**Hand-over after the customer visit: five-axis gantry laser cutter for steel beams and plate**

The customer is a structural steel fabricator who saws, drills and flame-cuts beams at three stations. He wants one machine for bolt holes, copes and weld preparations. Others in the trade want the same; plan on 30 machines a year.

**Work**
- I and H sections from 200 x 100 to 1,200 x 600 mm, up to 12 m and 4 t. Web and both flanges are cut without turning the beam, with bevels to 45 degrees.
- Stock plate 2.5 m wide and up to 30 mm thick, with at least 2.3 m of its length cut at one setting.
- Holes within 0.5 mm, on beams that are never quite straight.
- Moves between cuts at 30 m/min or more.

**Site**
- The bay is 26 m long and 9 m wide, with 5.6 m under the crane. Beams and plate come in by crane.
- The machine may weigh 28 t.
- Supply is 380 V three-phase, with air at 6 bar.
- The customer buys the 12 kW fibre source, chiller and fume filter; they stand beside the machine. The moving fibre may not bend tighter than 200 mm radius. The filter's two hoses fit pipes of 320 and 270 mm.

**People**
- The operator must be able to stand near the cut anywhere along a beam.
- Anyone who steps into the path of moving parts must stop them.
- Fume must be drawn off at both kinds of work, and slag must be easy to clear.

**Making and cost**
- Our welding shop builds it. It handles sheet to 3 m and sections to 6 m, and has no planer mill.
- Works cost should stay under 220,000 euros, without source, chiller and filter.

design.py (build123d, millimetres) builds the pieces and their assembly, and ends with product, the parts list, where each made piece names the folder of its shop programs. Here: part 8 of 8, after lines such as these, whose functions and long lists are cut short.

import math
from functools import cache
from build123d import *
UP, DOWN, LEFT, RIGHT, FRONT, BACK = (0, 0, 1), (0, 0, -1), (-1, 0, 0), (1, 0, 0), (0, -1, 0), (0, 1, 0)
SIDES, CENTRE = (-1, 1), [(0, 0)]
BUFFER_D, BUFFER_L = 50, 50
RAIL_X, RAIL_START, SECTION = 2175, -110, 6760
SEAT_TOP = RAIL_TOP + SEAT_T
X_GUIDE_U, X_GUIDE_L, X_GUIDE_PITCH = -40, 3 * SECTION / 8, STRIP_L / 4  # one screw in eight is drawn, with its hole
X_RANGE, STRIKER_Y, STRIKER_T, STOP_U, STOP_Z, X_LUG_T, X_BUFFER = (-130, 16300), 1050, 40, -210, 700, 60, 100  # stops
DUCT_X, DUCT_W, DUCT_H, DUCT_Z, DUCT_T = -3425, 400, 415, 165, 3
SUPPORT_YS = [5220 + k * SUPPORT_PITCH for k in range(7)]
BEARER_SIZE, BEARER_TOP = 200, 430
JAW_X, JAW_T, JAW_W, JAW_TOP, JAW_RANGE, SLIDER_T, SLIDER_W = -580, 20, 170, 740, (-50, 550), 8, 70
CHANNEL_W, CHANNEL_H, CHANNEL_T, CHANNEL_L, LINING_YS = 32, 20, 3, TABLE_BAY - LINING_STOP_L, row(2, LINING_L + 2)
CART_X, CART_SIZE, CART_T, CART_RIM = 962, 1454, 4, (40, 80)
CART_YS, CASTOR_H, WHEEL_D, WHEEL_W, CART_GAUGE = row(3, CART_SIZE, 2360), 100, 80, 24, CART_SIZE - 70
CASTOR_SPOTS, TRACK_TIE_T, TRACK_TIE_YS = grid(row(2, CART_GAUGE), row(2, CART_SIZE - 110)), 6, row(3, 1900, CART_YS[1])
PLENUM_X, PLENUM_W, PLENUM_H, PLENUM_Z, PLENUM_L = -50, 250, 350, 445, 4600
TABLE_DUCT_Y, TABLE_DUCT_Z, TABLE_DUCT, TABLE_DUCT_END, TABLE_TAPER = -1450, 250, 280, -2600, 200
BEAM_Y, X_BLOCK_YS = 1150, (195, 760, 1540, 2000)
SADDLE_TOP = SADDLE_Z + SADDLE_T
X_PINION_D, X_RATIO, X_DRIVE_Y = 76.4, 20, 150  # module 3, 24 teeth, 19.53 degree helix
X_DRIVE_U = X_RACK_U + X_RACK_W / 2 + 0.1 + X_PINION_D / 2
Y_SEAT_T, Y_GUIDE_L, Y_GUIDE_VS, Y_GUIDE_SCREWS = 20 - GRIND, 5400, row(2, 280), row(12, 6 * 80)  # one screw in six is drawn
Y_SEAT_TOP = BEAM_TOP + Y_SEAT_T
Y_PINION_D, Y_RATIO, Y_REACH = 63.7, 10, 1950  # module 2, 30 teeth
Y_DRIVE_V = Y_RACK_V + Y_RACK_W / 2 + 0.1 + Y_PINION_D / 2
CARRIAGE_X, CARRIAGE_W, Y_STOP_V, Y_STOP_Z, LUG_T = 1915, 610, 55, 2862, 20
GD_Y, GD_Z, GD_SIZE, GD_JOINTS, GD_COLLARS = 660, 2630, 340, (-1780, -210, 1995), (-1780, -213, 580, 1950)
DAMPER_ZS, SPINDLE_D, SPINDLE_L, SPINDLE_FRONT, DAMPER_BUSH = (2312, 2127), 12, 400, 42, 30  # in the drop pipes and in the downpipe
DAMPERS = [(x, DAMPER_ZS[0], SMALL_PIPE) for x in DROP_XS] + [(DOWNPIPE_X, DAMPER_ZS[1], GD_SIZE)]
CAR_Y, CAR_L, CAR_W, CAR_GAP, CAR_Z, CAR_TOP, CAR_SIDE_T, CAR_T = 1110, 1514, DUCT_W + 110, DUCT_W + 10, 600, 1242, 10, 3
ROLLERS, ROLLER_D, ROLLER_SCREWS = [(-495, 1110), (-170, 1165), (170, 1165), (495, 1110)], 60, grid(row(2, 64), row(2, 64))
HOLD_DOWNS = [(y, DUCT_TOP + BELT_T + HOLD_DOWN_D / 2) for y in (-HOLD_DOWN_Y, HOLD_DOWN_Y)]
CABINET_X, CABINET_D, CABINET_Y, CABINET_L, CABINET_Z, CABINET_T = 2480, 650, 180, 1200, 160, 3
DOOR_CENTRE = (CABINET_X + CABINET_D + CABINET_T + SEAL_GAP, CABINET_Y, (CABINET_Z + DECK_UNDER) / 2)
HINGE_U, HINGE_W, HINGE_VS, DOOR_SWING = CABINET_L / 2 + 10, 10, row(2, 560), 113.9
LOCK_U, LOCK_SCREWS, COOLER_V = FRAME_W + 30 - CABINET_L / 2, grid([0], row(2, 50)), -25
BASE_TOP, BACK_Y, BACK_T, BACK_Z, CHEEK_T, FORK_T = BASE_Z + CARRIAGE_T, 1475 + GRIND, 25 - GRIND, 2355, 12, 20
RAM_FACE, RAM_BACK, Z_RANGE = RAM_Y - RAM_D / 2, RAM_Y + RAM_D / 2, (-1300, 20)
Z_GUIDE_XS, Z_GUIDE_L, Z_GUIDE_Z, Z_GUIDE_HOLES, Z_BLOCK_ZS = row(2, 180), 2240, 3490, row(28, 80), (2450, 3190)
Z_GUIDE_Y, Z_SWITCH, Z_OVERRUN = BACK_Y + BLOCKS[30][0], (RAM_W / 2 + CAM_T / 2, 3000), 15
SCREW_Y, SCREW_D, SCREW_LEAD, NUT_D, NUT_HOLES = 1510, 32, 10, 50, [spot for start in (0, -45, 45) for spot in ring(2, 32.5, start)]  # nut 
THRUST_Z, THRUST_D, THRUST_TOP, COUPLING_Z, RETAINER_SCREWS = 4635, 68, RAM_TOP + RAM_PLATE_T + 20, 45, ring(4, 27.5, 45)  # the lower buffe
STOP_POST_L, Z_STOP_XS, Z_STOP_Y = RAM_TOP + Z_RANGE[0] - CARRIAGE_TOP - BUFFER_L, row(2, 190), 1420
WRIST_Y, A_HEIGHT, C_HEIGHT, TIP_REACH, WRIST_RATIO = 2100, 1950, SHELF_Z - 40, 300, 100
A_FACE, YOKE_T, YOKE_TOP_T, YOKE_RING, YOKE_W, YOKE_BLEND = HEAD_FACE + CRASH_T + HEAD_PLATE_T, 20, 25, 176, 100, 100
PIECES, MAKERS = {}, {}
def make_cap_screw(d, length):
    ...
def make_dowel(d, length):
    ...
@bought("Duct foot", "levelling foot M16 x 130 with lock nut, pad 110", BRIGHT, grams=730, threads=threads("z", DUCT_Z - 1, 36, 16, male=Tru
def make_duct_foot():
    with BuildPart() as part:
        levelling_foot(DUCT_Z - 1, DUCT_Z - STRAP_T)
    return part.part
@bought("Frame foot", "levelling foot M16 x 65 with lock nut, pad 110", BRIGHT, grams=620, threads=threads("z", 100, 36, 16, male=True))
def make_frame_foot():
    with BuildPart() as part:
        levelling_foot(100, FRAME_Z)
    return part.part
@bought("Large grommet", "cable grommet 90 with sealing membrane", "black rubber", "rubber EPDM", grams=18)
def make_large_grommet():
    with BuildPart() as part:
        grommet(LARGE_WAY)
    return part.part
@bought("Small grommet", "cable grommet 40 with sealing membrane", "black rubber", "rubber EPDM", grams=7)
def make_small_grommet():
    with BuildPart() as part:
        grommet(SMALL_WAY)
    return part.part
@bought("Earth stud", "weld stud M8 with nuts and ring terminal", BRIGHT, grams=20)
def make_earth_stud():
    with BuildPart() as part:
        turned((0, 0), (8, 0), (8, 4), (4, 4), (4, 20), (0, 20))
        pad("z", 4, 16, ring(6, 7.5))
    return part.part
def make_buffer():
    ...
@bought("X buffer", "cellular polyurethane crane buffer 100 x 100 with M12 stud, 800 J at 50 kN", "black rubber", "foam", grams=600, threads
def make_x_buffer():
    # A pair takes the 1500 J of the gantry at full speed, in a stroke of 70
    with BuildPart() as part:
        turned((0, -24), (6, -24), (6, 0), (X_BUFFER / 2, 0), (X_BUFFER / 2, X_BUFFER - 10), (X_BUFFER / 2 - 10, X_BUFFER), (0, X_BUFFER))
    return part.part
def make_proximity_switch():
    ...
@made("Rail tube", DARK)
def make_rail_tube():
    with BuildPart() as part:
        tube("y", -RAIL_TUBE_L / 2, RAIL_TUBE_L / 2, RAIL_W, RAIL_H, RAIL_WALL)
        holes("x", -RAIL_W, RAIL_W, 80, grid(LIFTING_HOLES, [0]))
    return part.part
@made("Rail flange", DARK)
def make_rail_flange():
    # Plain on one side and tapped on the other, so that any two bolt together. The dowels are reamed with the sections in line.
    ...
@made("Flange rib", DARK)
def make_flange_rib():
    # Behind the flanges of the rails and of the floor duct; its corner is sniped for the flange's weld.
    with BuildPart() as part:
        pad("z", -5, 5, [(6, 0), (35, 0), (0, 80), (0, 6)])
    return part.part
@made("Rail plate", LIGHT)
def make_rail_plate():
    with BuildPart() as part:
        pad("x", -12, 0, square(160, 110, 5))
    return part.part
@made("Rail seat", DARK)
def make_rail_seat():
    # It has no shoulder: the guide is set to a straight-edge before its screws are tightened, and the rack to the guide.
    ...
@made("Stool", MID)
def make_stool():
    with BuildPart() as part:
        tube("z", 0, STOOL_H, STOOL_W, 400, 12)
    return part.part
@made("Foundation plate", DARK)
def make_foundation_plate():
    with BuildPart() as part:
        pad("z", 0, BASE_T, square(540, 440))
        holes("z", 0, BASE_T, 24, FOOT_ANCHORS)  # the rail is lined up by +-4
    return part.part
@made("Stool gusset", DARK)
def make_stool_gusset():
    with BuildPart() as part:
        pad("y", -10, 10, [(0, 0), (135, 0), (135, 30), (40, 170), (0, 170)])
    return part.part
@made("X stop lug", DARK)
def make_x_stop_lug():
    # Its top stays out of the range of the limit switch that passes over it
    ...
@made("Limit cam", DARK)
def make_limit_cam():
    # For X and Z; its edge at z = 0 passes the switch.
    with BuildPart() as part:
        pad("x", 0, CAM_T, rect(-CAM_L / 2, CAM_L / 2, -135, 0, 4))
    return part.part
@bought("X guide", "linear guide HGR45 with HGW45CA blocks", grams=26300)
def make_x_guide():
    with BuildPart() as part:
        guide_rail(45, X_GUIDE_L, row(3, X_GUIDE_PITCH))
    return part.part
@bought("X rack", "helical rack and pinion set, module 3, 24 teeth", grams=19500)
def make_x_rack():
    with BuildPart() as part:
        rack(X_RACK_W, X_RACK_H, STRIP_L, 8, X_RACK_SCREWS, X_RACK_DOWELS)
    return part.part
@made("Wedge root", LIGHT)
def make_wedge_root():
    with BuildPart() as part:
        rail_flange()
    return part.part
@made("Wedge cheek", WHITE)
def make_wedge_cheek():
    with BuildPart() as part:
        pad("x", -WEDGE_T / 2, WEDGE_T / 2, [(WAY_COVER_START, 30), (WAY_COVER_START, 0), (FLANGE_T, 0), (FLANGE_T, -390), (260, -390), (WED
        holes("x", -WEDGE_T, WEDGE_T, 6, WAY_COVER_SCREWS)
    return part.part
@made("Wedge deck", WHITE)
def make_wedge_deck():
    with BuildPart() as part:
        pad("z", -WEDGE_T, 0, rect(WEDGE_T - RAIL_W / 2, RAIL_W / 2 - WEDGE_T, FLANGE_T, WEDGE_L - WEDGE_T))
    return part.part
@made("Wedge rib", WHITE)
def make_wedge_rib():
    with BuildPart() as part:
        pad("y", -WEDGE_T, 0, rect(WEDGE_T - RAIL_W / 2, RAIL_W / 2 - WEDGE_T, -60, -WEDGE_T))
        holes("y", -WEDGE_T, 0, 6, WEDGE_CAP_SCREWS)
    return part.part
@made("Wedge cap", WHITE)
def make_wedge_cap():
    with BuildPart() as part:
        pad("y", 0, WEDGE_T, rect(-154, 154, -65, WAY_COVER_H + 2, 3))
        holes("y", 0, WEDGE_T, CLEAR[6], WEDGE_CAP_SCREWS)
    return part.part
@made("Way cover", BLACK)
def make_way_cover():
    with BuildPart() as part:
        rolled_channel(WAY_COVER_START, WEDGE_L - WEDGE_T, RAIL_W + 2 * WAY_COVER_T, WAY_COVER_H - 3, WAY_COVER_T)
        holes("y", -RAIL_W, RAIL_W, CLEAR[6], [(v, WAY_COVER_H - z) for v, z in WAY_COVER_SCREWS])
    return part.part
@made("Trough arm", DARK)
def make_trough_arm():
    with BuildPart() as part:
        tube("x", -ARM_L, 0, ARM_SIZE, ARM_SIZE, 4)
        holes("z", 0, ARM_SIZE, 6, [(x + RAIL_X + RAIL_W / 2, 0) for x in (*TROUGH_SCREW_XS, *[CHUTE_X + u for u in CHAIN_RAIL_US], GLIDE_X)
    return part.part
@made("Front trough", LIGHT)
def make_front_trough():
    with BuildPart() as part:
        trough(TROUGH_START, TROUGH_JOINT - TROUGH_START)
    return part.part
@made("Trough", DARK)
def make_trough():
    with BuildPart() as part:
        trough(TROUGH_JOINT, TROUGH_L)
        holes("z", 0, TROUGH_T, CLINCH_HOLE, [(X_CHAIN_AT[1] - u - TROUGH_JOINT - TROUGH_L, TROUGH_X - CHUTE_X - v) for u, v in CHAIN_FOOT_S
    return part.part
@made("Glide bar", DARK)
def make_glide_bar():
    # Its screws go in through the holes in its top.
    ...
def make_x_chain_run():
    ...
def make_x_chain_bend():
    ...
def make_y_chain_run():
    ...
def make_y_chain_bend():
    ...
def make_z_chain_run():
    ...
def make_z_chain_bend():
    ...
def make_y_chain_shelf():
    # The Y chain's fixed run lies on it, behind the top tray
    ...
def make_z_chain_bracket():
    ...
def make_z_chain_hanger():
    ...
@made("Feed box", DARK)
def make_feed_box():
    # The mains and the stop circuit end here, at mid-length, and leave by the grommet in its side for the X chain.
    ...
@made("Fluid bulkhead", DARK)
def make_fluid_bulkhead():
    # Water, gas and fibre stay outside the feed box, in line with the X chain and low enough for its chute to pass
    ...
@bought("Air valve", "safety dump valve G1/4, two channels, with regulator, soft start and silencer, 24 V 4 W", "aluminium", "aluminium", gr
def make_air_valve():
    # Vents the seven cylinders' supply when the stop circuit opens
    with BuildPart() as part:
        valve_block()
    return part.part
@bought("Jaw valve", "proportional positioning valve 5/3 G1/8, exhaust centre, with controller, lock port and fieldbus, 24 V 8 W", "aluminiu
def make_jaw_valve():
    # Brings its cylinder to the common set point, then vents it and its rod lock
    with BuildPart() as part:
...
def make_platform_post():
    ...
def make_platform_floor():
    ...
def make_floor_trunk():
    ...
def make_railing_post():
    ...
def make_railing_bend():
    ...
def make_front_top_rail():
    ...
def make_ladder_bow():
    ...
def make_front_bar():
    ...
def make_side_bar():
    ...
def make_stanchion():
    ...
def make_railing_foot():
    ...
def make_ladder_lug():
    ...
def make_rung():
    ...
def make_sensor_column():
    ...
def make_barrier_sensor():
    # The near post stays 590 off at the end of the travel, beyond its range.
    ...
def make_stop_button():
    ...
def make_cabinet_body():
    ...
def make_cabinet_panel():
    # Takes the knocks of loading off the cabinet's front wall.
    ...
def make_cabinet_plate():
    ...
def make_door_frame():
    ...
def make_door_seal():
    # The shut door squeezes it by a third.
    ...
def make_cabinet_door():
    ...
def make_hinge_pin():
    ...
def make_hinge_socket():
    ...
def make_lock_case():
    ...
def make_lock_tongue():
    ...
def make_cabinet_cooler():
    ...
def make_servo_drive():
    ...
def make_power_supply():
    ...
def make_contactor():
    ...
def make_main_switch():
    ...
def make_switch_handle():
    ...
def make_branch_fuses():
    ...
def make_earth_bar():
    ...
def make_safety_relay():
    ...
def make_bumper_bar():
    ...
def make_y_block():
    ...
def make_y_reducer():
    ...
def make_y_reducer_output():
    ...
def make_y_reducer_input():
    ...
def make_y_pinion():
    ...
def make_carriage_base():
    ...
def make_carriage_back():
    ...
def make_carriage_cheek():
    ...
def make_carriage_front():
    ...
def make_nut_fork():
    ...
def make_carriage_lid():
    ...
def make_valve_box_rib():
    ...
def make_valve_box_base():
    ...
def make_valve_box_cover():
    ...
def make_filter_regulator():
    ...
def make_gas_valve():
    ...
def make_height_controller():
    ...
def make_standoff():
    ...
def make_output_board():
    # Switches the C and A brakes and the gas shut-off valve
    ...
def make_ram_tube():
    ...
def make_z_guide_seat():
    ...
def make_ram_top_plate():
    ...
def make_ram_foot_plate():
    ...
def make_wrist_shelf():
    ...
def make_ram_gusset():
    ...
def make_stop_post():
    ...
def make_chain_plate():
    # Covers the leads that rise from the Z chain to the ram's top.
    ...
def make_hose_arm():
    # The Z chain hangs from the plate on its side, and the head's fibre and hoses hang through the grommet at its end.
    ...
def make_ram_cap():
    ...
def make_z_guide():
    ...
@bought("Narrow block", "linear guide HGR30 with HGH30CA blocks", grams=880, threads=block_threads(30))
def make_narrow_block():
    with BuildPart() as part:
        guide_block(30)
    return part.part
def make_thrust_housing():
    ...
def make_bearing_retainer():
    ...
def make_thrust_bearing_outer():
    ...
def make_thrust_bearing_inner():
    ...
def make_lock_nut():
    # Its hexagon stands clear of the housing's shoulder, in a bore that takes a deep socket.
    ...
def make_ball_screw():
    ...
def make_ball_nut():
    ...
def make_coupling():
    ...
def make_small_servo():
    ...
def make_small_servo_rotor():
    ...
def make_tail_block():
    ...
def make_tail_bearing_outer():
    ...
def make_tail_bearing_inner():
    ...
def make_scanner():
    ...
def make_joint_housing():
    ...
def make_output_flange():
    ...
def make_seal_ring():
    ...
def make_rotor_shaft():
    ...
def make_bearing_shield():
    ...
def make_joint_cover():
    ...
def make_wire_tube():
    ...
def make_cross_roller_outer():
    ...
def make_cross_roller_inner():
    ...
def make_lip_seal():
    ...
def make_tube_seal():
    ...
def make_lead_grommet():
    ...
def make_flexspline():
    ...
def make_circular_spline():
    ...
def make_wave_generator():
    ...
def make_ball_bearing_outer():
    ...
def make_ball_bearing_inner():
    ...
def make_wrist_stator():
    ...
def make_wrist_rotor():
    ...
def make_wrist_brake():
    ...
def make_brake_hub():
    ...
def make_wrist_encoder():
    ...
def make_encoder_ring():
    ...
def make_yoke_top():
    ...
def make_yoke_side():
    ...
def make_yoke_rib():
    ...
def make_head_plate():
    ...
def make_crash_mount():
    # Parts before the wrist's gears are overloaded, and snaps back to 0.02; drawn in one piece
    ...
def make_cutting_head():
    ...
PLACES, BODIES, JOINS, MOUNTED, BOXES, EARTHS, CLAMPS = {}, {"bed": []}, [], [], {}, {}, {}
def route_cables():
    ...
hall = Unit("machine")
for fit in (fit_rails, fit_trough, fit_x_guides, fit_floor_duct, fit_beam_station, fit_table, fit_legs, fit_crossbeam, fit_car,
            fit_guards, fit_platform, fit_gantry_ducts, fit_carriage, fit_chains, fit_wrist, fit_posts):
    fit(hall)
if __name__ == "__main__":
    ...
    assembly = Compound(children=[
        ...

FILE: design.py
        *[place * make_table_duct_collar() for place in PLACES["Table duct collar"]],  # Table duct collar
        *[place * make_small_taper_side() for place in PLACES["Small taper side"]],  # Small taper side
        *[place * make_small_taper_ring() for place in PLACES["Small taper ring"]],  # Small taper ring
        *[place * make_small_taper_corner() for place in PLACES["Small taper corner"]],  # Small taper corner
        *[place * make_small_spigot() for place in PLACES["Small spigot"]],  # Small spigot
        *[place * make_table_duct_strap() for place in PLACES["Table duct strap"]],  # Table duct strap
        *[place * make_stop_post() for place in PLACES["Stop post"]],  # Stop post
        *[place * make_buffer() for place in PLACES["Buffer"]],  # Buffer
        *[place * make_saddle() for place in PLACES["Saddle"]],  # Saddle
        *[place * make_block_pad() for place in PLACES["Block pad"]],  # Block pad
        *[place * make_striker() for place in PLACES["Striker"]],  # Striker
        *[place * make_pinion_guard() for place in PLACES["Pinion guard"]],  # Pinion guard
        *[place * make_leg_tube() for place in PLACES["Leg tube"]],  # Leg tube
        *[place * make_leg_rib() for place in PLACES["Leg rib"]],  # Leg rib
        *[place * make_saddle_rib() for place in PLACES["Saddle rib"]],  # Saddle rib
        *[place * make_leg_cap() for place in PLACES["Leg cap"]],  # Leg cap
        *[place * make_knee_web() for place in PLACES["Knee web"]],  # Knee web
        *[place * make_knee_flange() for place in PLACES["Knee flange"]],  # Knee flange
        *[place * make_cable_riser() for place in PLACES["Cable riser"]],  # Cable riser
        *[place * make_proximity_switch() for place in PLACES["Proximity switch"]],  # Proximity switch
        *[place * make_x_reducer() for place in PLACES["X reducer"]],  # X reducer
        *[place * make_x_reducer_output() for place in PLACES["X reducer output"]],  # X reducer output
        *[place * make_x_reducer_input() for place in PLACES["X reducer input"]],  # X reducer input
        *[place * make_x_pinion() for place in PLACES["X pinion"]],  # X pinion
        *[place * make_end_washer() for place in PLACES["End washer"]],  # End washer
        *[place * make_x_servo() for place in PLACES["X servo"]],  # X servo
        *[place * make_x_servo_rotor() for place in PLACES["X servo rotor"]],  # X servo rotor
        *[place * make_motor_hood() for place in PLACES["Motor hood"]],  # Motor hood
        *[place * make_motor_hood_wall() for place in PLACES["Motor hood wall"]],  # Motor hood wall
        *[place * make_chute_front() for place in PLACES["Chute front"]],  # Chute front
        *[place * make_chute_back() for place in PLACES["Chute back"]],  # Chute back
        *[place * make_gear_guard() for place in PLACES["Gear guard"]],  # Gear guard
        *[place * make_beam_floor() for place in PLACES["Beam floor"]],  # Beam floor
        *[place * make_beam_web() for place in PLACES["Beam web"]],  # Beam web
        *[place * make_beam_diaphragm() for place in PLACES["Beam diaphragm"]],  # Beam diaphragm
        *[place * make_beam_deck() for place in PLACES["Beam deck"]],  # Beam deck
        *[place * make_beam_end_plate() for place in PLACES["Beam end plate"]],  # Beam end plate
        *[place * make_beam_end_rib() for place in PLACES["Beam end rib"]],  # Beam end rib
        *[place * make_beam_pad() for place in PLACES["Beam pad"]],  # Beam pad
        *[place * make_y_stop_lug() for place in PLACES["Y stop lug"]],  # Y stop lug
        *[place * make_y_limit_cam() for place in PLACES["Y limit cam"]],  # Y limit cam
        *[place * make_y_guide_seat() for place in PLACES["Y guide seat"]],  # Y guide seat
        *[place * make_y_rack_seat() for place in PLACES["Y rack seat"]],  # Y rack seat
        *[place * make_y_guide() for place in PLACES["Y guide"]],  # Y guide
        *[place * make_y_block() for place in PLACES["Y block"]],  # Y block
        *[place * make_y_rack() for place in PLACES["Y rack"]],  # Y rack
        *[place * make_cap_screw(6, 25) for place in PLACES["Cap screw M6x25"]],  # Cap screw M6x25
        *[place * make_y_cover() for place in PLACES["Y cover"]],  # Y cover
        *[place * make_beam_end_cover() for place in PLACES["Beam end cover"]],  # Beam end cover
        *[place * make_car_roof() for place in PLACES["Car roof"]],  # Car roof
        *[place * make_car_outer_side() for place in PLACES["Car outer side"]],  # Car outer side
        *[place * make_car_inner_side() for place in PLACES["Car inner side"]],  # Car inner side
        *[place * make_car_rail() for place in PLACES["Car rail"]],  # Car rail
        *[place * make_car_rib() for place in PLACES["Car rib"]],  # Car rib
        *[place * make_take_up_block() for place in PLACES["Take up block"]],  # Take up block
        *[place * make_car_end() for place in PLACES["Car end"]],  # Car end
        *[place * make_tow_arm_floor() for place in PLACES["Tow arm floor"]],  # Tow arm floor
        *[place * make_tow_arm_cheek() for place in PLACES["Tow arm cheek"]],  # Tow arm cheek
        *[place * make_tow_arm_top() for place in PLACES["Tow arm top"]],  # Tow arm top
        *[place * make_tow_arm_root() for place in PLACES["Tow arm root"]],  # Tow arm root
        *[place * make_hold_down_axle() for place in PLACES["Hold down axle"]],  # Hold down axle
        *[place * make_hold_down_roller() for place in PLACES["Hold down roller"]],  # Hold down roller
        *[place * make_roller() for place in PLACES["Roller"]],  # Roller
        *[place * make_flange_bearing() for place in PLACES["Flange bearing"]],  # Flange bearing
        *[place * make_flange_bearing_insert() for place in PLACES["Flange bearing insert"]],  # Flange bearing insert
        *[place * make_set_screw() for place in PLACES["Set screw"]],  # Set screw
        *[place * make_car_guide() for place in PLACES["Car guide"]],  # Car guide
        *[place * make_car_skirt() for place in PLACES["Car skirt"]],  # Car skirt
        *[place * make_car_skin() for place in PLACES["Car skin"]],  # Car skin
        *[place * make_neck() for place in PLACES["Neck"]],  # Neck
        *[place * make_neck_floor() for place in PLACES["Neck floor"]],  # Neck floor
        *[place * make_belt_front_run() for place in PLACES["Belt front run"]],  # Belt front run
        *[place * make_belt_rear_run() for place in PLACES["Belt rear run"]],  # Belt rear run
        *[place * make_belt_loop() for place in PLACES["Belt loop"]],  # Belt loop
        *[place * make_belt_clamp() for place in PLACES["Belt clamp"]],  # Belt clamp
        *[place * make_guard_post() for place in PLACES["Guard post"]],  # Guard post
        *[place * make_guard_side_rail() for place in PLACES["Guard side rail"]],  # Guard side rail
        *[place * make_guard_mid_post() for place in PLACES["Guard mid post"]],  # Guard mid post
        *[place * make_guard_front_rail() for place in PLACES["Guard front rail"]],  # Guard front rail
        *[place * make_guard_inner_post() for place in PLACES["Guard inner post"]],  # Guard inner post
        *[place * make_guard_brace() for place in PLACES["Guard brace"]],  # Guard brace
        *[place * make_front_guard_left() for place in PLACES["Front guard left"]],  # Front guard left
        *[place * make_tube_spacer() for place in PLACES["Tube spacer"]],  # Tube spacer
        *[place * make_front_shield() for place in PLACES["Front shield"]],  # Front shield
        *[place * make_front_guard_right() for place in PLACES["Front guard right"]],  # Front guard right
        *[place * make_wing_tie() for place in PLACES["Wing tie"]],  # Wing tie
        *[place * make_wing_rail() for place in PLACES["Wing rail"]],  # Wing rail
        *[place * make_wing_post() for place in PLACES["Wing post"]],  # Wing post
        *[place * make_wing_stay() for place in PLACES["Wing stay"]],  # Wing stay
        *[place * make_wing_root() for place in PLACES["Wing root"]],  # Wing root
        *[place * make_wing_corner_post() for place in PLACES["Wing corner post"]],  # Wing corner post
        *[place * make_wing_end_rail() for place in PLACES["Wing end rail"]],  # Wing end rail
        *[place * make_curtain_post() for place in PLACES["Curtain post"]],  # Curtain post
        *[place * make_curtain_rail() for place in PLACES["Curtain rail"]],  # Curtain rail
        *[place * make_curtain_sheet() for place in PLACES["Curtain sheet"]],  # Curtain sheet
        *[place * make_wing_sheet() for place in PLACES["Wing sheet"]],  # Wing sheet
        *[place * make_wing_panel() for place in PLACES["Wing panel"]],  # Wing panel
        *[place * make_shield_rail() for place in PLACES["Shield rail"]],  # Shield rail
        *[place * make_wing_shield() for place in PLACES["Wing shield"]],  # Wing shield
        *[place * make_wing_lining() for place in PLACES["Wing lining"]],  # Wing lining
        *[place * make_platform_screen() for place in PLACES["Platform screen"]],  # Platform screen
        *[place * make_barrier_sensor() for place in PLACES["Barrier sensor"]],  # Barrier sensor
        *[place * make_platform_root() for place in PLACES["Platform root"]],  # Platform root
        *[place * make_platform_gusset() for place in PLACES["Platform gusset"]],  # Platform gusset
        *[place * make_gusset_plate() for place in PLACES["Gusset plate"]],  # Gusset plate
        *[place * make_platform_stringer() for place in PLACES["Platform stringer"]],  # Platform stringer
        *[place * make_platform_joist() for place in PLACES["Platform joist"]],  # Platform joist
        *[place * make_platform_link() for place in PLACES["Platform link"]],  # Platform link
        *[place * make_platform_post() for place in PLACES["Platform post"]],  # Platform post
        *[place * make_grille_rail() for place in PLACES["Grille rail"]],  # Grille rail
        *[place * make_platform_grille() for place in PLACES["Platform grille"]],  # Platform grille
        *[place * make_sensor_column() for place in PLACES["Sensor column"]],  # Sensor column
        *[place * make_post_cap() for place in PLACES["Post cap"]],  # Post cap
        *[place * make_cabinet_plate() for place in PLACES["Cabinet plate"]],  # Cabinet plate
        *[place * make_cabinet_body() for place in PLACES["Cabinet body"]],  # Cabinet body
        *[place * make_cabinet_panel() for place in PLACES["Cabinet panel"]],  # Cabinet panel
        *[place * make_door_frame() for place in PLACES["Door frame"]],  # Door frame
        *[place * make_bumper_bar() for place in PLACES["Bumper bar"]],  # Bumper bar
        *[place * make_platform_floor() for place in PLACES["Platform floor"]],  # Platform floor
        *[place * make_floor_trunk() for place in PLACES["Floor trunk"]],  # Floor trunk
        *[place * make_front_top_rail() for place in PLACES["Front top rail"]],  # Front top rail
        *[place * make_railing_bend() for place in PLACES["Railing bend"]],  # Railing bend
        *[place * make_railing_post() for place in PLACES["Railing post"]],  # Railing post
        *[place * make_front_bar() for place in PLACES["Front bar"]],  # Front bar
        *[place * make_railing_foot() for place in PLACES["Railing foot"]],  # Railing foot
        *[place * make_stanchion() for place in PLACES["Stanchion"]],  # Stanchion
        *[place * make_side_bar() for place in PLACES["Side bar"]],  # Side bar
        *[place * make_ladder_lug() for place in PLACES["Ladder lug"]],  # Ladder lug
        *[place * make_ladder_bow() for place in PLACES["Ladder bow"]],  # Ladder bow
        *[place * make_rung() for place in PLACES["Rung"]],  # Rung
        *[place * make_stop_button() for place in PLACES["Stop button"]],  # Stop button
        *[place * make_servo_drive() for place in PLACES["Servo drive"]],  # Servo drive
        *[place * make_safety_relay() for place in PLACES["Safety relay"]],  # Safety relay
        *[place * make_power_supply() for place in PLACES["Power supply"]],  # Power supply
        *[place * make_contactor() for place in PLACES["Contactor"]],  # Contactor
        *[place * make_earth_bar() for place in PLACES["Earth bar"]],  # Earth bar
        *[place * make_main_switch() for place in PLACES["Main switch"]],  # Main switch
        *[place * make_branch_fuses() for place in PLACES["Branch fuses"]],  # Branch fuses
        *[place * make_door_seal() for place in PLACES["Door seal"]],  # Door seal
        *[place * make_cabinet_door() for place in PLACES["Cabinet door"]],  # Cabinet door
        *[place * make_cabinet_cooler() for place in PLACES["Cabinet cooler"]],  # Cabinet cooler
        *[place * make_lock_case() for place in PLACES["Lock case"]],  # Lock case
        *[place * make_lock_tongue() for place in PLACES["Lock tongue"]],  # Lock tongue
        *[place * make_hinge_pin() for place in PLACES["Hinge pin"]],  # Hinge pin
        *[place * make_hinge_socket() for place in PLACES["Hinge socket"]],  # Hinge socket
        *[place * make_switch_handle() for place in PLACES["Switch handle"]],  # Switch handle
        *[place * make_fume_hood_front() for place in PLACES["Fume hood front"]],  # Fume hood front
        *[place * make_fume_hood_arch() for place in PLACES["Fume hood arch"]],  # Fume hood arch
        *[place * make_fume_hood_side() for place in PLACES["Fume hood side"]],  # Fume hood side
        *[place * make_fume_hood_back() for place in PLACES["Fume hood back"]],  # Fume hood back
        *[place * make_fume_hood_top() for place in PLACES["Fume hood top"]],  # Fume hood top
        *[place * make_gantry_duct_floor_left() for place in PLACES["Gantry duct floor left"]],  # Gantry duct floor left
        *[place * make_gantry_duct_floor_right() for place in PLACES["Gantry duct floor right"]],  # Gantry duct floor right
        *[place * make_gantry_duct_roof() for place in PLACES["Gantry duct roof"]],  # Gantry duct roof
        *[place * make_gantry_duct_collar() for place in PLACES["Gantry duct collar"]],  # Gantry duct collar
        *[place * make_drop_pipe() for place in PLACES["Drop pipe"]],  # Drop pipe
        *[place * make_drop_ring() for place in PLACES["Drop ring"]],  # Drop ring
        *[place * make_damper_bush() for place in PLACES["Damper bush"]],  # Damper bush
        *[place * make_damper_spindle() for place in PLACES["Damper spindle"]],  # Damper spindle
        *[place * make_damper_blade() for place in PLACES["Damper blade"]],  # Damper blade
        *[place * make_elbow_cheek() for place in PLACES["Elbow cheek"]],  # Elbow cheek
        *[place * make_elbow_back() for place in PLACES["Elbow back"]],  # Elbow back
        *[place * make_elbow_throat() for place in PLACES["Elbow throat"]],  # Elbow throat
        *[place * make_damper_lever() for place in PLACES["Damper lever"]],  # Damper lever
        *[place * make_large_taper_side() for place in PLACES["Large taper side"]],  # Large taper side
        *[place * make_large_taper_ring() for place in PLACES["Large taper ring"]],  # Large taper ring
        *[place * make_large_taper_corner() for place in PLACES["Large taper corner"]],  # Large taper corner
        *[place * make_snout_inner_cheek() for place in PLACES["Snout inner cheek"]],  # Snout inner cheek
        *[place * make_snout_back() for place in PLACES["Snout back"]],  # Snout back
        *[place * make_snout_throat() for place in PLACES["Snout throat"]],  # Snout throat
        *[place * make_snout_outer_cheek() for place in PLACES["Snout outer cheek"]],  # Snout outer cheek
        *[place * make_snout_grille() for place in PLACES["Snout grille"]],  # Snout grille
        *[place * make_snout_strap() for place in PLACES["Snout strap"]],  # Snout strap
        *[place * make_bracket_arm() for place in PLACES["Bracket arm"]],  # Bracket arm
        *[place * make_bracket_cap() for place in PLACES["Bracket cap"]],  # Bracket cap
        *[place * make_bracket_plate() for place in PLACES["Bracket plate"]],  # Bracket plate
        *[place * make_bracket_strut() for place in PLACES["Bracket strut"]],  # Bracket strut
        *[place * make_tray_post() for place in PLACES["Tray post"]],  # Tray post
        *[place * make_y_chain_shelf() for place in PLACES["Y chain shelf"]],  # Y chain shelf
        *[place * make_top_tray() for place in PLACES["Top tray"]],  # Top tray
        *[place * make_tray_lid() for place in PLACES["Tray lid"]],  # Tray lid
        *[place * make_outer_hose() for place in PLACES["Outer hose"]],  # Outer hose
        *[place * make_small_hose_clip() for place in PLACES["Small hose clip"]],  # Small hose clip
        *[place * make_middle_hose() for place in PLACES["Middle hose"]],  # Middle hose
        *[place * make_car_hose() for place in PLACES["Car hose"]],  # Car hose
        *[place * make_large_hose_clip() for place in PLACES["Large hose clip"]],  # Large hose clip
        *[place * make_carriage_base() for place in PLACES["Carriage base"]],  # Carriage base
        *[place * make_carriage_back() for place in PLACES["Carriage back"]],  # Carriage back
        *[place * make_carriage_cheek() for place in PLACES["Carriage cheek"]],  # Carriage cheek
        *[place * make_carriage_front() for place in PLACES["Carriage front"]],  # Carriage front
        *[place * make_z_chain_bracket() for place in PLACES["Z chain bracket"]],  # Z chain bracket
        *[place * make_nut_fork() for place in PLACES["Nut fork"]],  # Nut fork
        *[place * make_valve_box_rib() for place in PLACES["Valve box rib"]],  # Valve box rib
        *[place * make_valve_box_base() for place in PLACES["Valve box base"]],  # Valve box base
        *[place * make_ram_tube() for place in PLACES["Ram tube"]],  # Ram tube
        *[place * make_z_guide_seat() for place in PLACES["Z guide seat"]],  # Z guide seat
        *[place * make_ram_top_plate() for place in PLACES["Ram top plate"]],  # Ram top plate
        *[place * make_ram_foot_plate() for place in PLACES["Ram foot plate"]],  # Ram foot plate
        *[place * make_wrist_shelf() for place in PLACES["Wrist shelf"]],  # Wrist shelf
        *[place * make_ram_gusset() for place in PLACES["Ram gusset"]],  # Ram gusset
        *[place * make_chain_plate() for place in PLACES["Chain plate"]],  # Chain plate
        *[place * make_hose_arm() for place in PLACES["Hose arm"]],  # Hose arm
        *[place * make_z_chain_hanger() for place in PLACES["Z chain hanger"]],  # Z chain hanger
        *[place * make_z_guide() for place in PLACES["Z guide"]],  # Z guide
        *[place * make_thrust_housing() for place in PLACES["Thrust housing"]],  # Thrust housing
        *[place * make_thrust_bearing_outer() for place in PLACES["Thrust bearing outer"]],  # Thrust bearing outer
        *[place * make_thrust_bearing_inner() for place in PLACES["Thrust bearing inner"]],  # Thrust bearing inner
        *[place * make_bearing_retainer() for place in PLACES["Bearing retainer"]],  # Bearing retainer
        *[place * make_cap_screw(4, 20) for place in PLACES["Cap screw M4x20"]],  # Cap screw M4x20
        *[place * make_ball_screw() for place in PLACES["Ball screw"]],  # Ball screw
        *[place * make_ball_nut() for place in PLACES["Ball nut"]],  # Ball nut
        *[place * make_lock_nut() for place in PLACES["Lock nut"]],  # Lock nut
        *[place * make_tail_block() for place in PLACES["Tail block"]],  # Tail block
        *[place * make_tail_bearing_outer() for place in PLACES["Tail bearing outer"]],  # Tail bearing outer
        *[place * make_tail_bearing_inner() for place in PLACES["Tail bearing inner"]],  # Tail bearing inner
        *[place * make_cap_screw(5, 25) for place in PLACES["Cap screw M5x25"]],  # Cap screw M5x25
        *[place * make_coupling() for place in PLACES["Coupling"]],  # Coupling
        *[place * make_small_servo() for place in PLACES["Small servo"]],  # Small servo
        *[place * make_small_servo_rotor() for place in PLACES["Small servo rotor"]],  # Small servo rotor
        *[place * make_ram_cap() for place in PLACES["Ram cap"]],  # Ram cap
        *[place * make_scanner() for place in PLACES["Scanner"]],  # Scanner
        *[place * make_y_reducer() for place in PLACES["Y reducer"]],  # Y reducer
        *[place * make_y_reducer_output() for place in PLACES["Y reducer output"]],  # Y reducer output
        *[place * make_y_reducer_input() for place in PLACES["Y reducer input"]],  # Y reducer input
        *[place * make_y_pinion() for place in PLACES["Y pinion"]],  # Y pinion
        *[place * make_standoff() for place in PLACES["Standoff"]],  # Standoff
        *[place * make_output_board() for place in PLACES["Output board"]],  # Output board
        *[place * make_cap_screw(3, 16) for place in PLACES["Cap screw M3x16"]],  # Cap screw M3x16
        *[place * make_gas_valve() for place in PLACES["Gas valve"]],  # Gas valve
        *[place * make_height_controller() for place in PLACES["Height controller"]],  # Height controller
        *[place * make_filter_regulator() for place in PLACES["Filter regulator"]],  # Filter regulator
        *[place * make_valve_box_cover() for place in PLACES["Valve box cover"]],  # Valve box cover
        *[place * make_carriage_lid() for place in PLACES["Carriage lid"]],  # Carriage lid
        *[place * make_x_chain_run() for place in PLACES["X chain run"]],  # X chain run
        *[place * make_x_chain_bend() for place in PLACES["X chain bend"]],  # X chain bend
        *[place * make_y_chain_run() for place in PLACES["Y chain run"]],  # Y chain run
        *[place * make_y_chain_bend() for place in PLACES["Y chain bend"]],  # Y chain bend
        *[place * make_z_chain_run() for place in PLACES["Z chain run"]],  # Z chain run
        *[place * make_z_chain_bend() for place in PLACES["Z chain bend"]],  # Z chain bend
        *[place * make_joint_housing() for place in PLACES["Joint housing"]],  # Joint housing
        *[place * make_ball_bearing_outer() for place in PLACES["Ball bearing outer"]],  # Ball bearing outer
        *[place * make_ball_bearing_inner() for place in PLACES["Ball bearing inner"]],  # Ball bearing inner
        *[place * make_wrist_stator() for place in PLACES["Wrist stator"]],  # Wrist stator
        *[place * make_rotor_shaft() for place in PLACES["Rotor shaft"]],  # Rotor shaft
        *[place * make_wrist_rotor() for place in PLACES["Wrist rotor"]],  # Wrist rotor
        *[place * make_bearing_shield() for place in PLACES["Bearing shield"]],  # Bearing shield
        *[place * make_wrist_brake() for place in PLACES["Wrist brake"]],  # Wrist brake
        *[place * make_brake_hub() for place in PLACES["Brake hub"]],  # Brake hub
        *[place * make_wrist_encoder() for place in PLACES["Wrist encoder"]],  # Wrist encoder
        *[place * make_encoder_ring() for place in PLACES["Encoder ring"]],  # Encoder ring
        *[place * make_joint_cover() for place in PLACES["Joint cover"]],  # Joint cover
        *[place * make_cap_screw(5, 70) for place in PLACES["Cap screw M5x70"]],  # Cap screw M5x70
        *[place * make_wave_generator() for place in PLACES["Wave generator"]],  # Wave generator
        *[place * make_circular_spline() for place in PLACES["Circular spline"]],  # Circular spline
        *[place * make_output_flange() for place in PLACES["Output flange"]],  # Output flange
        *[place * make_dowel(6, 20) for place in PLACES["Dowel 6x20"]],  # Dowel 6x20
        *[place * make_cross_roller_outer() for place in PLACES["Cross roller outer"]],  # Cross roller outer
        *[place * make_cross_roller_inner() for place in PLACES["Cross roller inner"]],  # Cross roller inner
        *[place * make_flexspline() for place in PLACES["Flexspline"]],  # Flexspline
        *[place * make_wire_tube() for place in PLACES["Wire tube"]],  # Wire tube
        *[place * make_tube_seal() for place in PLACES["Tube seal"]],  # Tube seal
        *[place * make_lead_grommet() for place in PLACES["Lead grommet"]],  # Lead grommet
        *[place * make_seal_ring() for place in PLACES["Seal ring"]],  # Seal ring
        *[place * make_lip_seal() for place in PLACES["Lip seal"]],  # Lip seal
        *[place * make_cap_screw(5, 35) for place in PLACES["Cap screw M5x35"]],  # Cap screw M5x35
        *[place * make_yoke_side() for place in PLACES["Yoke side"]],  # Yoke side
        *[place * make_yoke_rib() for place in PLACES["Yoke rib"]],  # Yoke rib
        *[place * make_yoke_top() for place in PLACES["Yoke top"]],  # Yoke top
        *[place * make_head_plate() for place in PLACES["Head plate"]],  # Head plate
        *[place * make_crash_mount() for place in PLACES["Crash mount"]],  # Crash mount
        *[place * make_cutting_head() for place in PLACES["Cutting head"]],  # Cutting head
        *[place * make_post_base() for place in PLACES["Post base"]],  # Post base
        *[place * make_near_post() for place in PLACES["Near post"]],  # Near post
        *[place * make_cord_eye() for place in PLACES["Cord eye"]],  # Cord eye
        *[place * make_nut_m8() for place in PLACES["Nut M8"]],  # Nut M8
        *[place * make_far_post() for place in PLACES["Far post"]],  # Far post
        *[place * make_cord_switch() for place in PLACES["Cord switch"]],  # Cord switch
    ])

    def hinge(name, on, moves, at, axis, **more):
        return {"name": name, "type": "hinge", "on": on, "moves": moves, "at": at, "axis": axis, **more}

    def slide(name, on, moves, at, axis, reach):
        return {"name": name, "type": "slide", "on": on, "moves": moves, "at": at, "axis": axis, "range": reach}

    def geared(follows, drive, ratio, *between):
        return {"follows": follows, "drive": drive, "ratio": ratio, "between": between, "unit": True}

    Y_RANGE = (-Y_REACH - CARRIAGE_X, Y_REACH - CARRIAGE_X)
    X_DRIVES = {hand: (side * (RAIL_X + X_DRIVE_U), X_DRIVE_Y, SADDLE_TOP) for side, hand in zip(SIDES, ("left", "right"))}

    CART_PULL = CART_YS[0] - CART_SIZE / 2 - (TABLE_DUCT_Y + TABLE_DUCT / 2 + STOP_POST_L + BUFFER_L)
    CARTS = {"left cart": PLENUM_X - CART_X, "right cart": PLENUM_X + CART_X}
    Y_DRIVE, C_CENTRE, A_CENTRE = (CARRIAGE_X, BEAM_Y + Y_DRIVE_V, BASE_TOP), (CARRIAGE_X, WRIST_Y, C_HEIGHT + 27), (CARRIAGE_X, WRIST_Y - A_FACE - 27, A_HEIGHT)
    product = {
        "name": "Five-axis gantry laser cutter for beams and plate",
        "yearly": 30,

        "pieces": {name: PIECES[name] for name in PLACES},
        "bodies": BODIES,
        "joins": JOINS,
        "stands": False,
        "mounted": MOUNTED,  # the plates are anchored; the levelling feet only stand on the floor
        "joints": [
            slide("X", "bed", "gantry", (RAIL_X + X_GUIDE_U, X_BLOCK_YS[1], SEAT_TOP + 20), BACK, X_RANGE),
            slide("Y", "gantry", "carriage", (CARRIAGE_X, BEAM_Y + Y_GUIDE_VS[1], Y_SEAT_TOP + 15), RIGHT, Y_RANGE),
            slide("Z", "carriage", "ram", (CARRIAGE_X + Z_GUIDE_XS[1], Z_GUIDE_Y - 13, Z_BLOCK_ZS[1]), UP, Z_RANGE),
            hinge("C", "ram", "yoke", C_CENTRE, UP, range=(-180, 180)),
            hinge("A", "yoke", "head", A_CENTRE, BACK, range=(-135, 135)),
            slide("support shift", "bed", "jaws", (JAW_X, SUPPORT_YS[0], BEARER_TOP + 11), RIGHT, JAW_RANGE),  # seven sliders, each with its own positioning valve on one set point, move as one body
            # The trip cord is unhooked to open the door, which stops the machine
            hinge("door", "gantry", "door", (DOOR_CENTRE[0] + HINGE_W, CABINET_Y + HINGE_U, DOOR_CENTRE[2] + HINGE_VS[1]), UP,
                  range=(0, DOOR_SWING), after={"door lock": 90}, holds_by=["Lock tongue-1", "Door frame-1"]),
            hinge("door lock", "door", "tongue", (DOOR_CENTRE[0], CABINET_Y + LOCK_U, DOOR_CENTRE[2]), LEFT, range=(0, 90)),
            *[hinge(f"{hand} {part}", "gantry", f"{hand} {part}", at, UP) for hand, at in X_DRIVES.items() for part in ("pinion", "rotor")],
            *[hinge(body, "carriage", body, Y_DRIVE, UP) for body in ("Y pinion", "Y rotor")],
            hinge("Z screw", "ram", "Z screw", (CARRIAGE_X, SCREW_Y, THRUST_Z + 12), UP),
            hinge("C rotor", "ram", "C rotor", C_CENTRE, UP),
            hinge("A rotor", "yoke", "A rotor", A_CENTRE, BACK),
            *[hinge(f"roller {k + 1}", "gantry", f"roller {k + 1}", (DUCT_X, CAR_Y + y, z), RIGHT) for k, (y, z) in enumerate(ROLLERS)],
            *[hinge(f"hold down {k + 1}", "gantry", f"hold down {k + 1}", (DUCT_X, CAR_Y + y, z), RIGHT) for k, (y, z) in enumerate(HOLD_DOWNS)],
            *[hinge(f"damper {k + 1}", "gantry", f"damper {k + 1}", (x, GD_Y - width / 2 - DAMPER_BUSH / 2, z), BACK, holds_by=CLAMPS[f"damper {k + 1}"])
              for k, (x, z, width) in enumerate(DAMPERS)],
            # The right carts come right out; the left ones do once the table duct is unbolted. The four behind the front pair have no joints of their own
            *[slide(cart, "bed", cart, (x + CASTOR_SPOTS[0][0], CART_YS[0], CHANNEL_T), BACK, (-CART_PULL, 0)) | {"comes_out": x > PLENUM_X, "lifts_off": True} for cart, x in CARTS.items()],
            *[hinge(f"{cart} wheel {n + 1}", cart, f"{cart} wheel {n + 1}", (x + u, CART_YS[0] + v, CHANNEL_T + WHEEL_D / 2), RIGHT)
              for cart, x in CARTS.items() for n, (u, v) in enumerate(CASTOR_SPOTS)],
        ],
        "couples": [
            geared("left pinion", "X", -360 / (math.pi * X_PINION_D), "X pinion-1", "X rack-1"),
            geared("right pinion", "X", 360 / (math.pi * X_PINION_D), "X pinion-2", "X rack-7"),
            geared("left rotor", "left pinion", X_RATIO, "X reducer input-1", "X reducer output-1"),
            geared("right rotor", "right pinion", X_RATIO, "X reducer input-2", "X reducer output-2"),
            geared("Y pinion", "Y", -360 / (math.pi * Y_PINION_D), "Y pinion-1", "Y rack-1"),
            geared("Y rotor", "Y pinion", Y_RATIO, "Y reducer input-1", "Y reducer output-1"),
            geared("Z screw", "Z", 360 / SCREW_LEAD, "Ball screw-1", "Ball nut-1"),
            geared("C rotor", "C", -WRIST_RATIO, "Wave generator-1", "Flexspline-1"),
            geared("A rotor", "A", -WRIST_RATIO, "Wave generator-2", "Flexspline-2"),
        ],
        "stops": [
            {"joint": "X", "at": X_RANGE[0], "between": ["Striker-1", "X buffer-1"]},
            {"joint": "X", "at": X_RANGE[1], "between": ["Striker-1", "X buffer-2"]},
            {"joint": "Y", "at": Y_RANGE[0], "between": ["Carriage base-1", "Buffer-2"]},
            {"joint": "Y", "at": Y_RANGE[1], "between": ["Carriage base-1", "Buffer-3"]},
            {"joint": "Z", "at": Z_RANGE[0], "between": ["Buffer-4", "Nut fork-1"]},
            {"joint": "Z", "at": Z_RANGE[1], "between": ["Buffer-6", "Carriage back-1"]},
            *[{"joint": "support shift", "at": at, "between": ["Cylinder rod-1", "Cylinder-1"]} for at in JAW_RANGE],
            *[{"joint": cart, "at": 0, "between": [f"Cart floor-{3 * k + 3}", f"Cart floor-{3 * k + 2}"]} for k, cart in enumerate(CARTS)],
            {"joint": "left cart", "at": -CART_PULL, "between": ["Cart rim-9", "Buffer-1"]},
            {"joint": "door", "at": 0, "between": ["Cabinet door-1", "Door seal-1"]},
            {"joint": "door", "at": DOOR_SWING, "between": ["Cabinet door-1", "Platform gusset-1"]},
            *[{"joint": "door lock", "at": at, "between": ["Lock tongue-1", "Lock case-1"]} for at in (0, 90)],
        ],
        "drives": [
            # 2 x 14 N m x 20 x 0.95 on 38.2 of pinion radius, the peak held to what the racks bear. X servo-2 gives half, but a joint takes one motor
            {"joint": "X", "by": ["X servo-1", "X servo rotor-1"], "rated": 13900, "peak": 26000, "speed": 583, "brake": True},
            # 6.4 N m x 10 x 0.95 on 31.85
            {"joint": "Y", "by": ["Small servo-2", "Small servo rotor-2"], "rated": 1900, "peak": 4800, "speed": 583, "brake": True},
            # 6.4 N m x 0.9 on a lead of 10; 2000 rpm keeps the screw under its whirling speed
            {"joint": "Z", "by": ["Small servo-1", "Small servo rotor-1"], "rated": 3600, "peak": 10000, "speed": 333, "brake": True},
            # 1.3 N m x 100 x 0.7, held to the gear's rating
            {"joint": "C", "by": ["Wrist stator-1", "Wrist rotor-1"], "rated": 87, "peak": 204, "speed": 180, "brake": True},
            {"joint": "A", "by": ["Wrist stator-2", "Wrist rotor-2"], "rated": 87, "peak": 204, "speed": 180, "brake": True},
            # Bore 80 at 6 bar, for each of the seven cylinders, which its rod lock holds; 590 standard litres a minute in all
            {"joint": "support shift", "by": ["Cylinder-1", "Cylinder rod-1"], "rated": 2700, "peak": 3000, "speed": 40, "brake": True},
        ],
        "tools": [{"on": "Head plate-1", "at": (CARRIAGE_X, WRIST_Y, A_HEIGHT - TIP_REACH), "payload_kg": 8.2}],
        # One span of a 1200 x 600 beam of 4 t, and a slat's share of a 30 thick plate
        "carries": [{"on": ["Fixed strip-3"], "newtons": 5450}, {"on": ["Shifting strip-3"], "newtons": 3550}, {"on": ["Slat-30"], "newtons": 360}],
        # Rails. 400 V 3 ph 50 A: supply connector 1 > fused main switch > power supply (6 A), cabinet cooler (4 A) and contactor > branch fuses > one lead to each of six servo drives.
        #        24 V 20 A: power supply > drive logic, safety relay and height controller > head (3 A), scanner, gas selection and switches.
        #        24 V, switched by the safety relay: output board (fused 3 A) and dump valve. 5 V 0.2 A: each drive > its encoder.
        #        24 V 3 A and fieldbus: console > connector 1 > seven jaw valves, each with its cylinder's stroke sensor.
        #        Earth: connector 1 > earth bar > door, carriage and ram > C housing, yoke > A housing; connector 1 > feed box (left rail) > duct, beam station, right rail and table.
        #        Laser source, chiller, filter and console stand apart and end at the supply connectors (1: electrics, 2: fibre, water and gas) and the two duct outlets.
        # Motors and encoders. Drives 1 and 2: left and right X servo (20 A peak), 3 and 4: Y and Z motor (13 A), each by one hybrid cable;
        #        5 and 6: C and A stator (4 A), each with the lead of its multi-turn encoder. EtherCAT runs from connector 1 through the drives to the height controller.
        # Brakes. The safe brake outputs of drives 1 to 4: X, Y and Z brakes (1.2, 1.2, 0.8, 0.8 A), in the hybrid cables. Output board channels 1 and 2: C and A brake (0.4 A each);
        #        channel 3: gas shut-off valve (0.5 A). The rod locks close when their jaw valve or the dump valve vents them.
        # Sensors. X limit switches > drives 1 and 2; Y and Z limit switches, head and scanner > height controller. Each switch sees a cam at both ends of its axis.
        # Stops. Stop button, crash switch, four barrier sensors and, through connector 1, both cord switches > safety relay.
        #        At once: each drive's safe stop 1, which halts X in 70 mm on the drives' braking resistors, and through connector 1 the source's interlock and the dump valve.
        #        After 0.5 s: safe torque off, all brakes, the contactor's coil and the output board's rail (gas off). In a power cut the brakes stop X in 110 mm.
        "cables": route_cables(),
        "order": hall.steps,
        "show": [
            {"move": {"X": 8500, "Y": -2165, "support shift": 150}, "seconds": 2},
            {"move": {"Z": -290, "A": 45}, "seconds": 0.7},
            {"light": True, "seconds": 0.2},
            {"move": {"C": 180}, "seconds": 1},
            {"move": {"X": 10000, "Y": -1500, "Z": -420, "A": -90}, "seconds": 1},
            {"move": {"Z": 0, "A": 0, "C": 0}, "seconds": 0.6},
            {"move": {"X": 0, "Y": 0, "support shift": 0}, "seconds": 2},
        ],
        "spec": {"size": [None, 23000, 5000], "grams": 28_000_000, "volts": 380},
    }
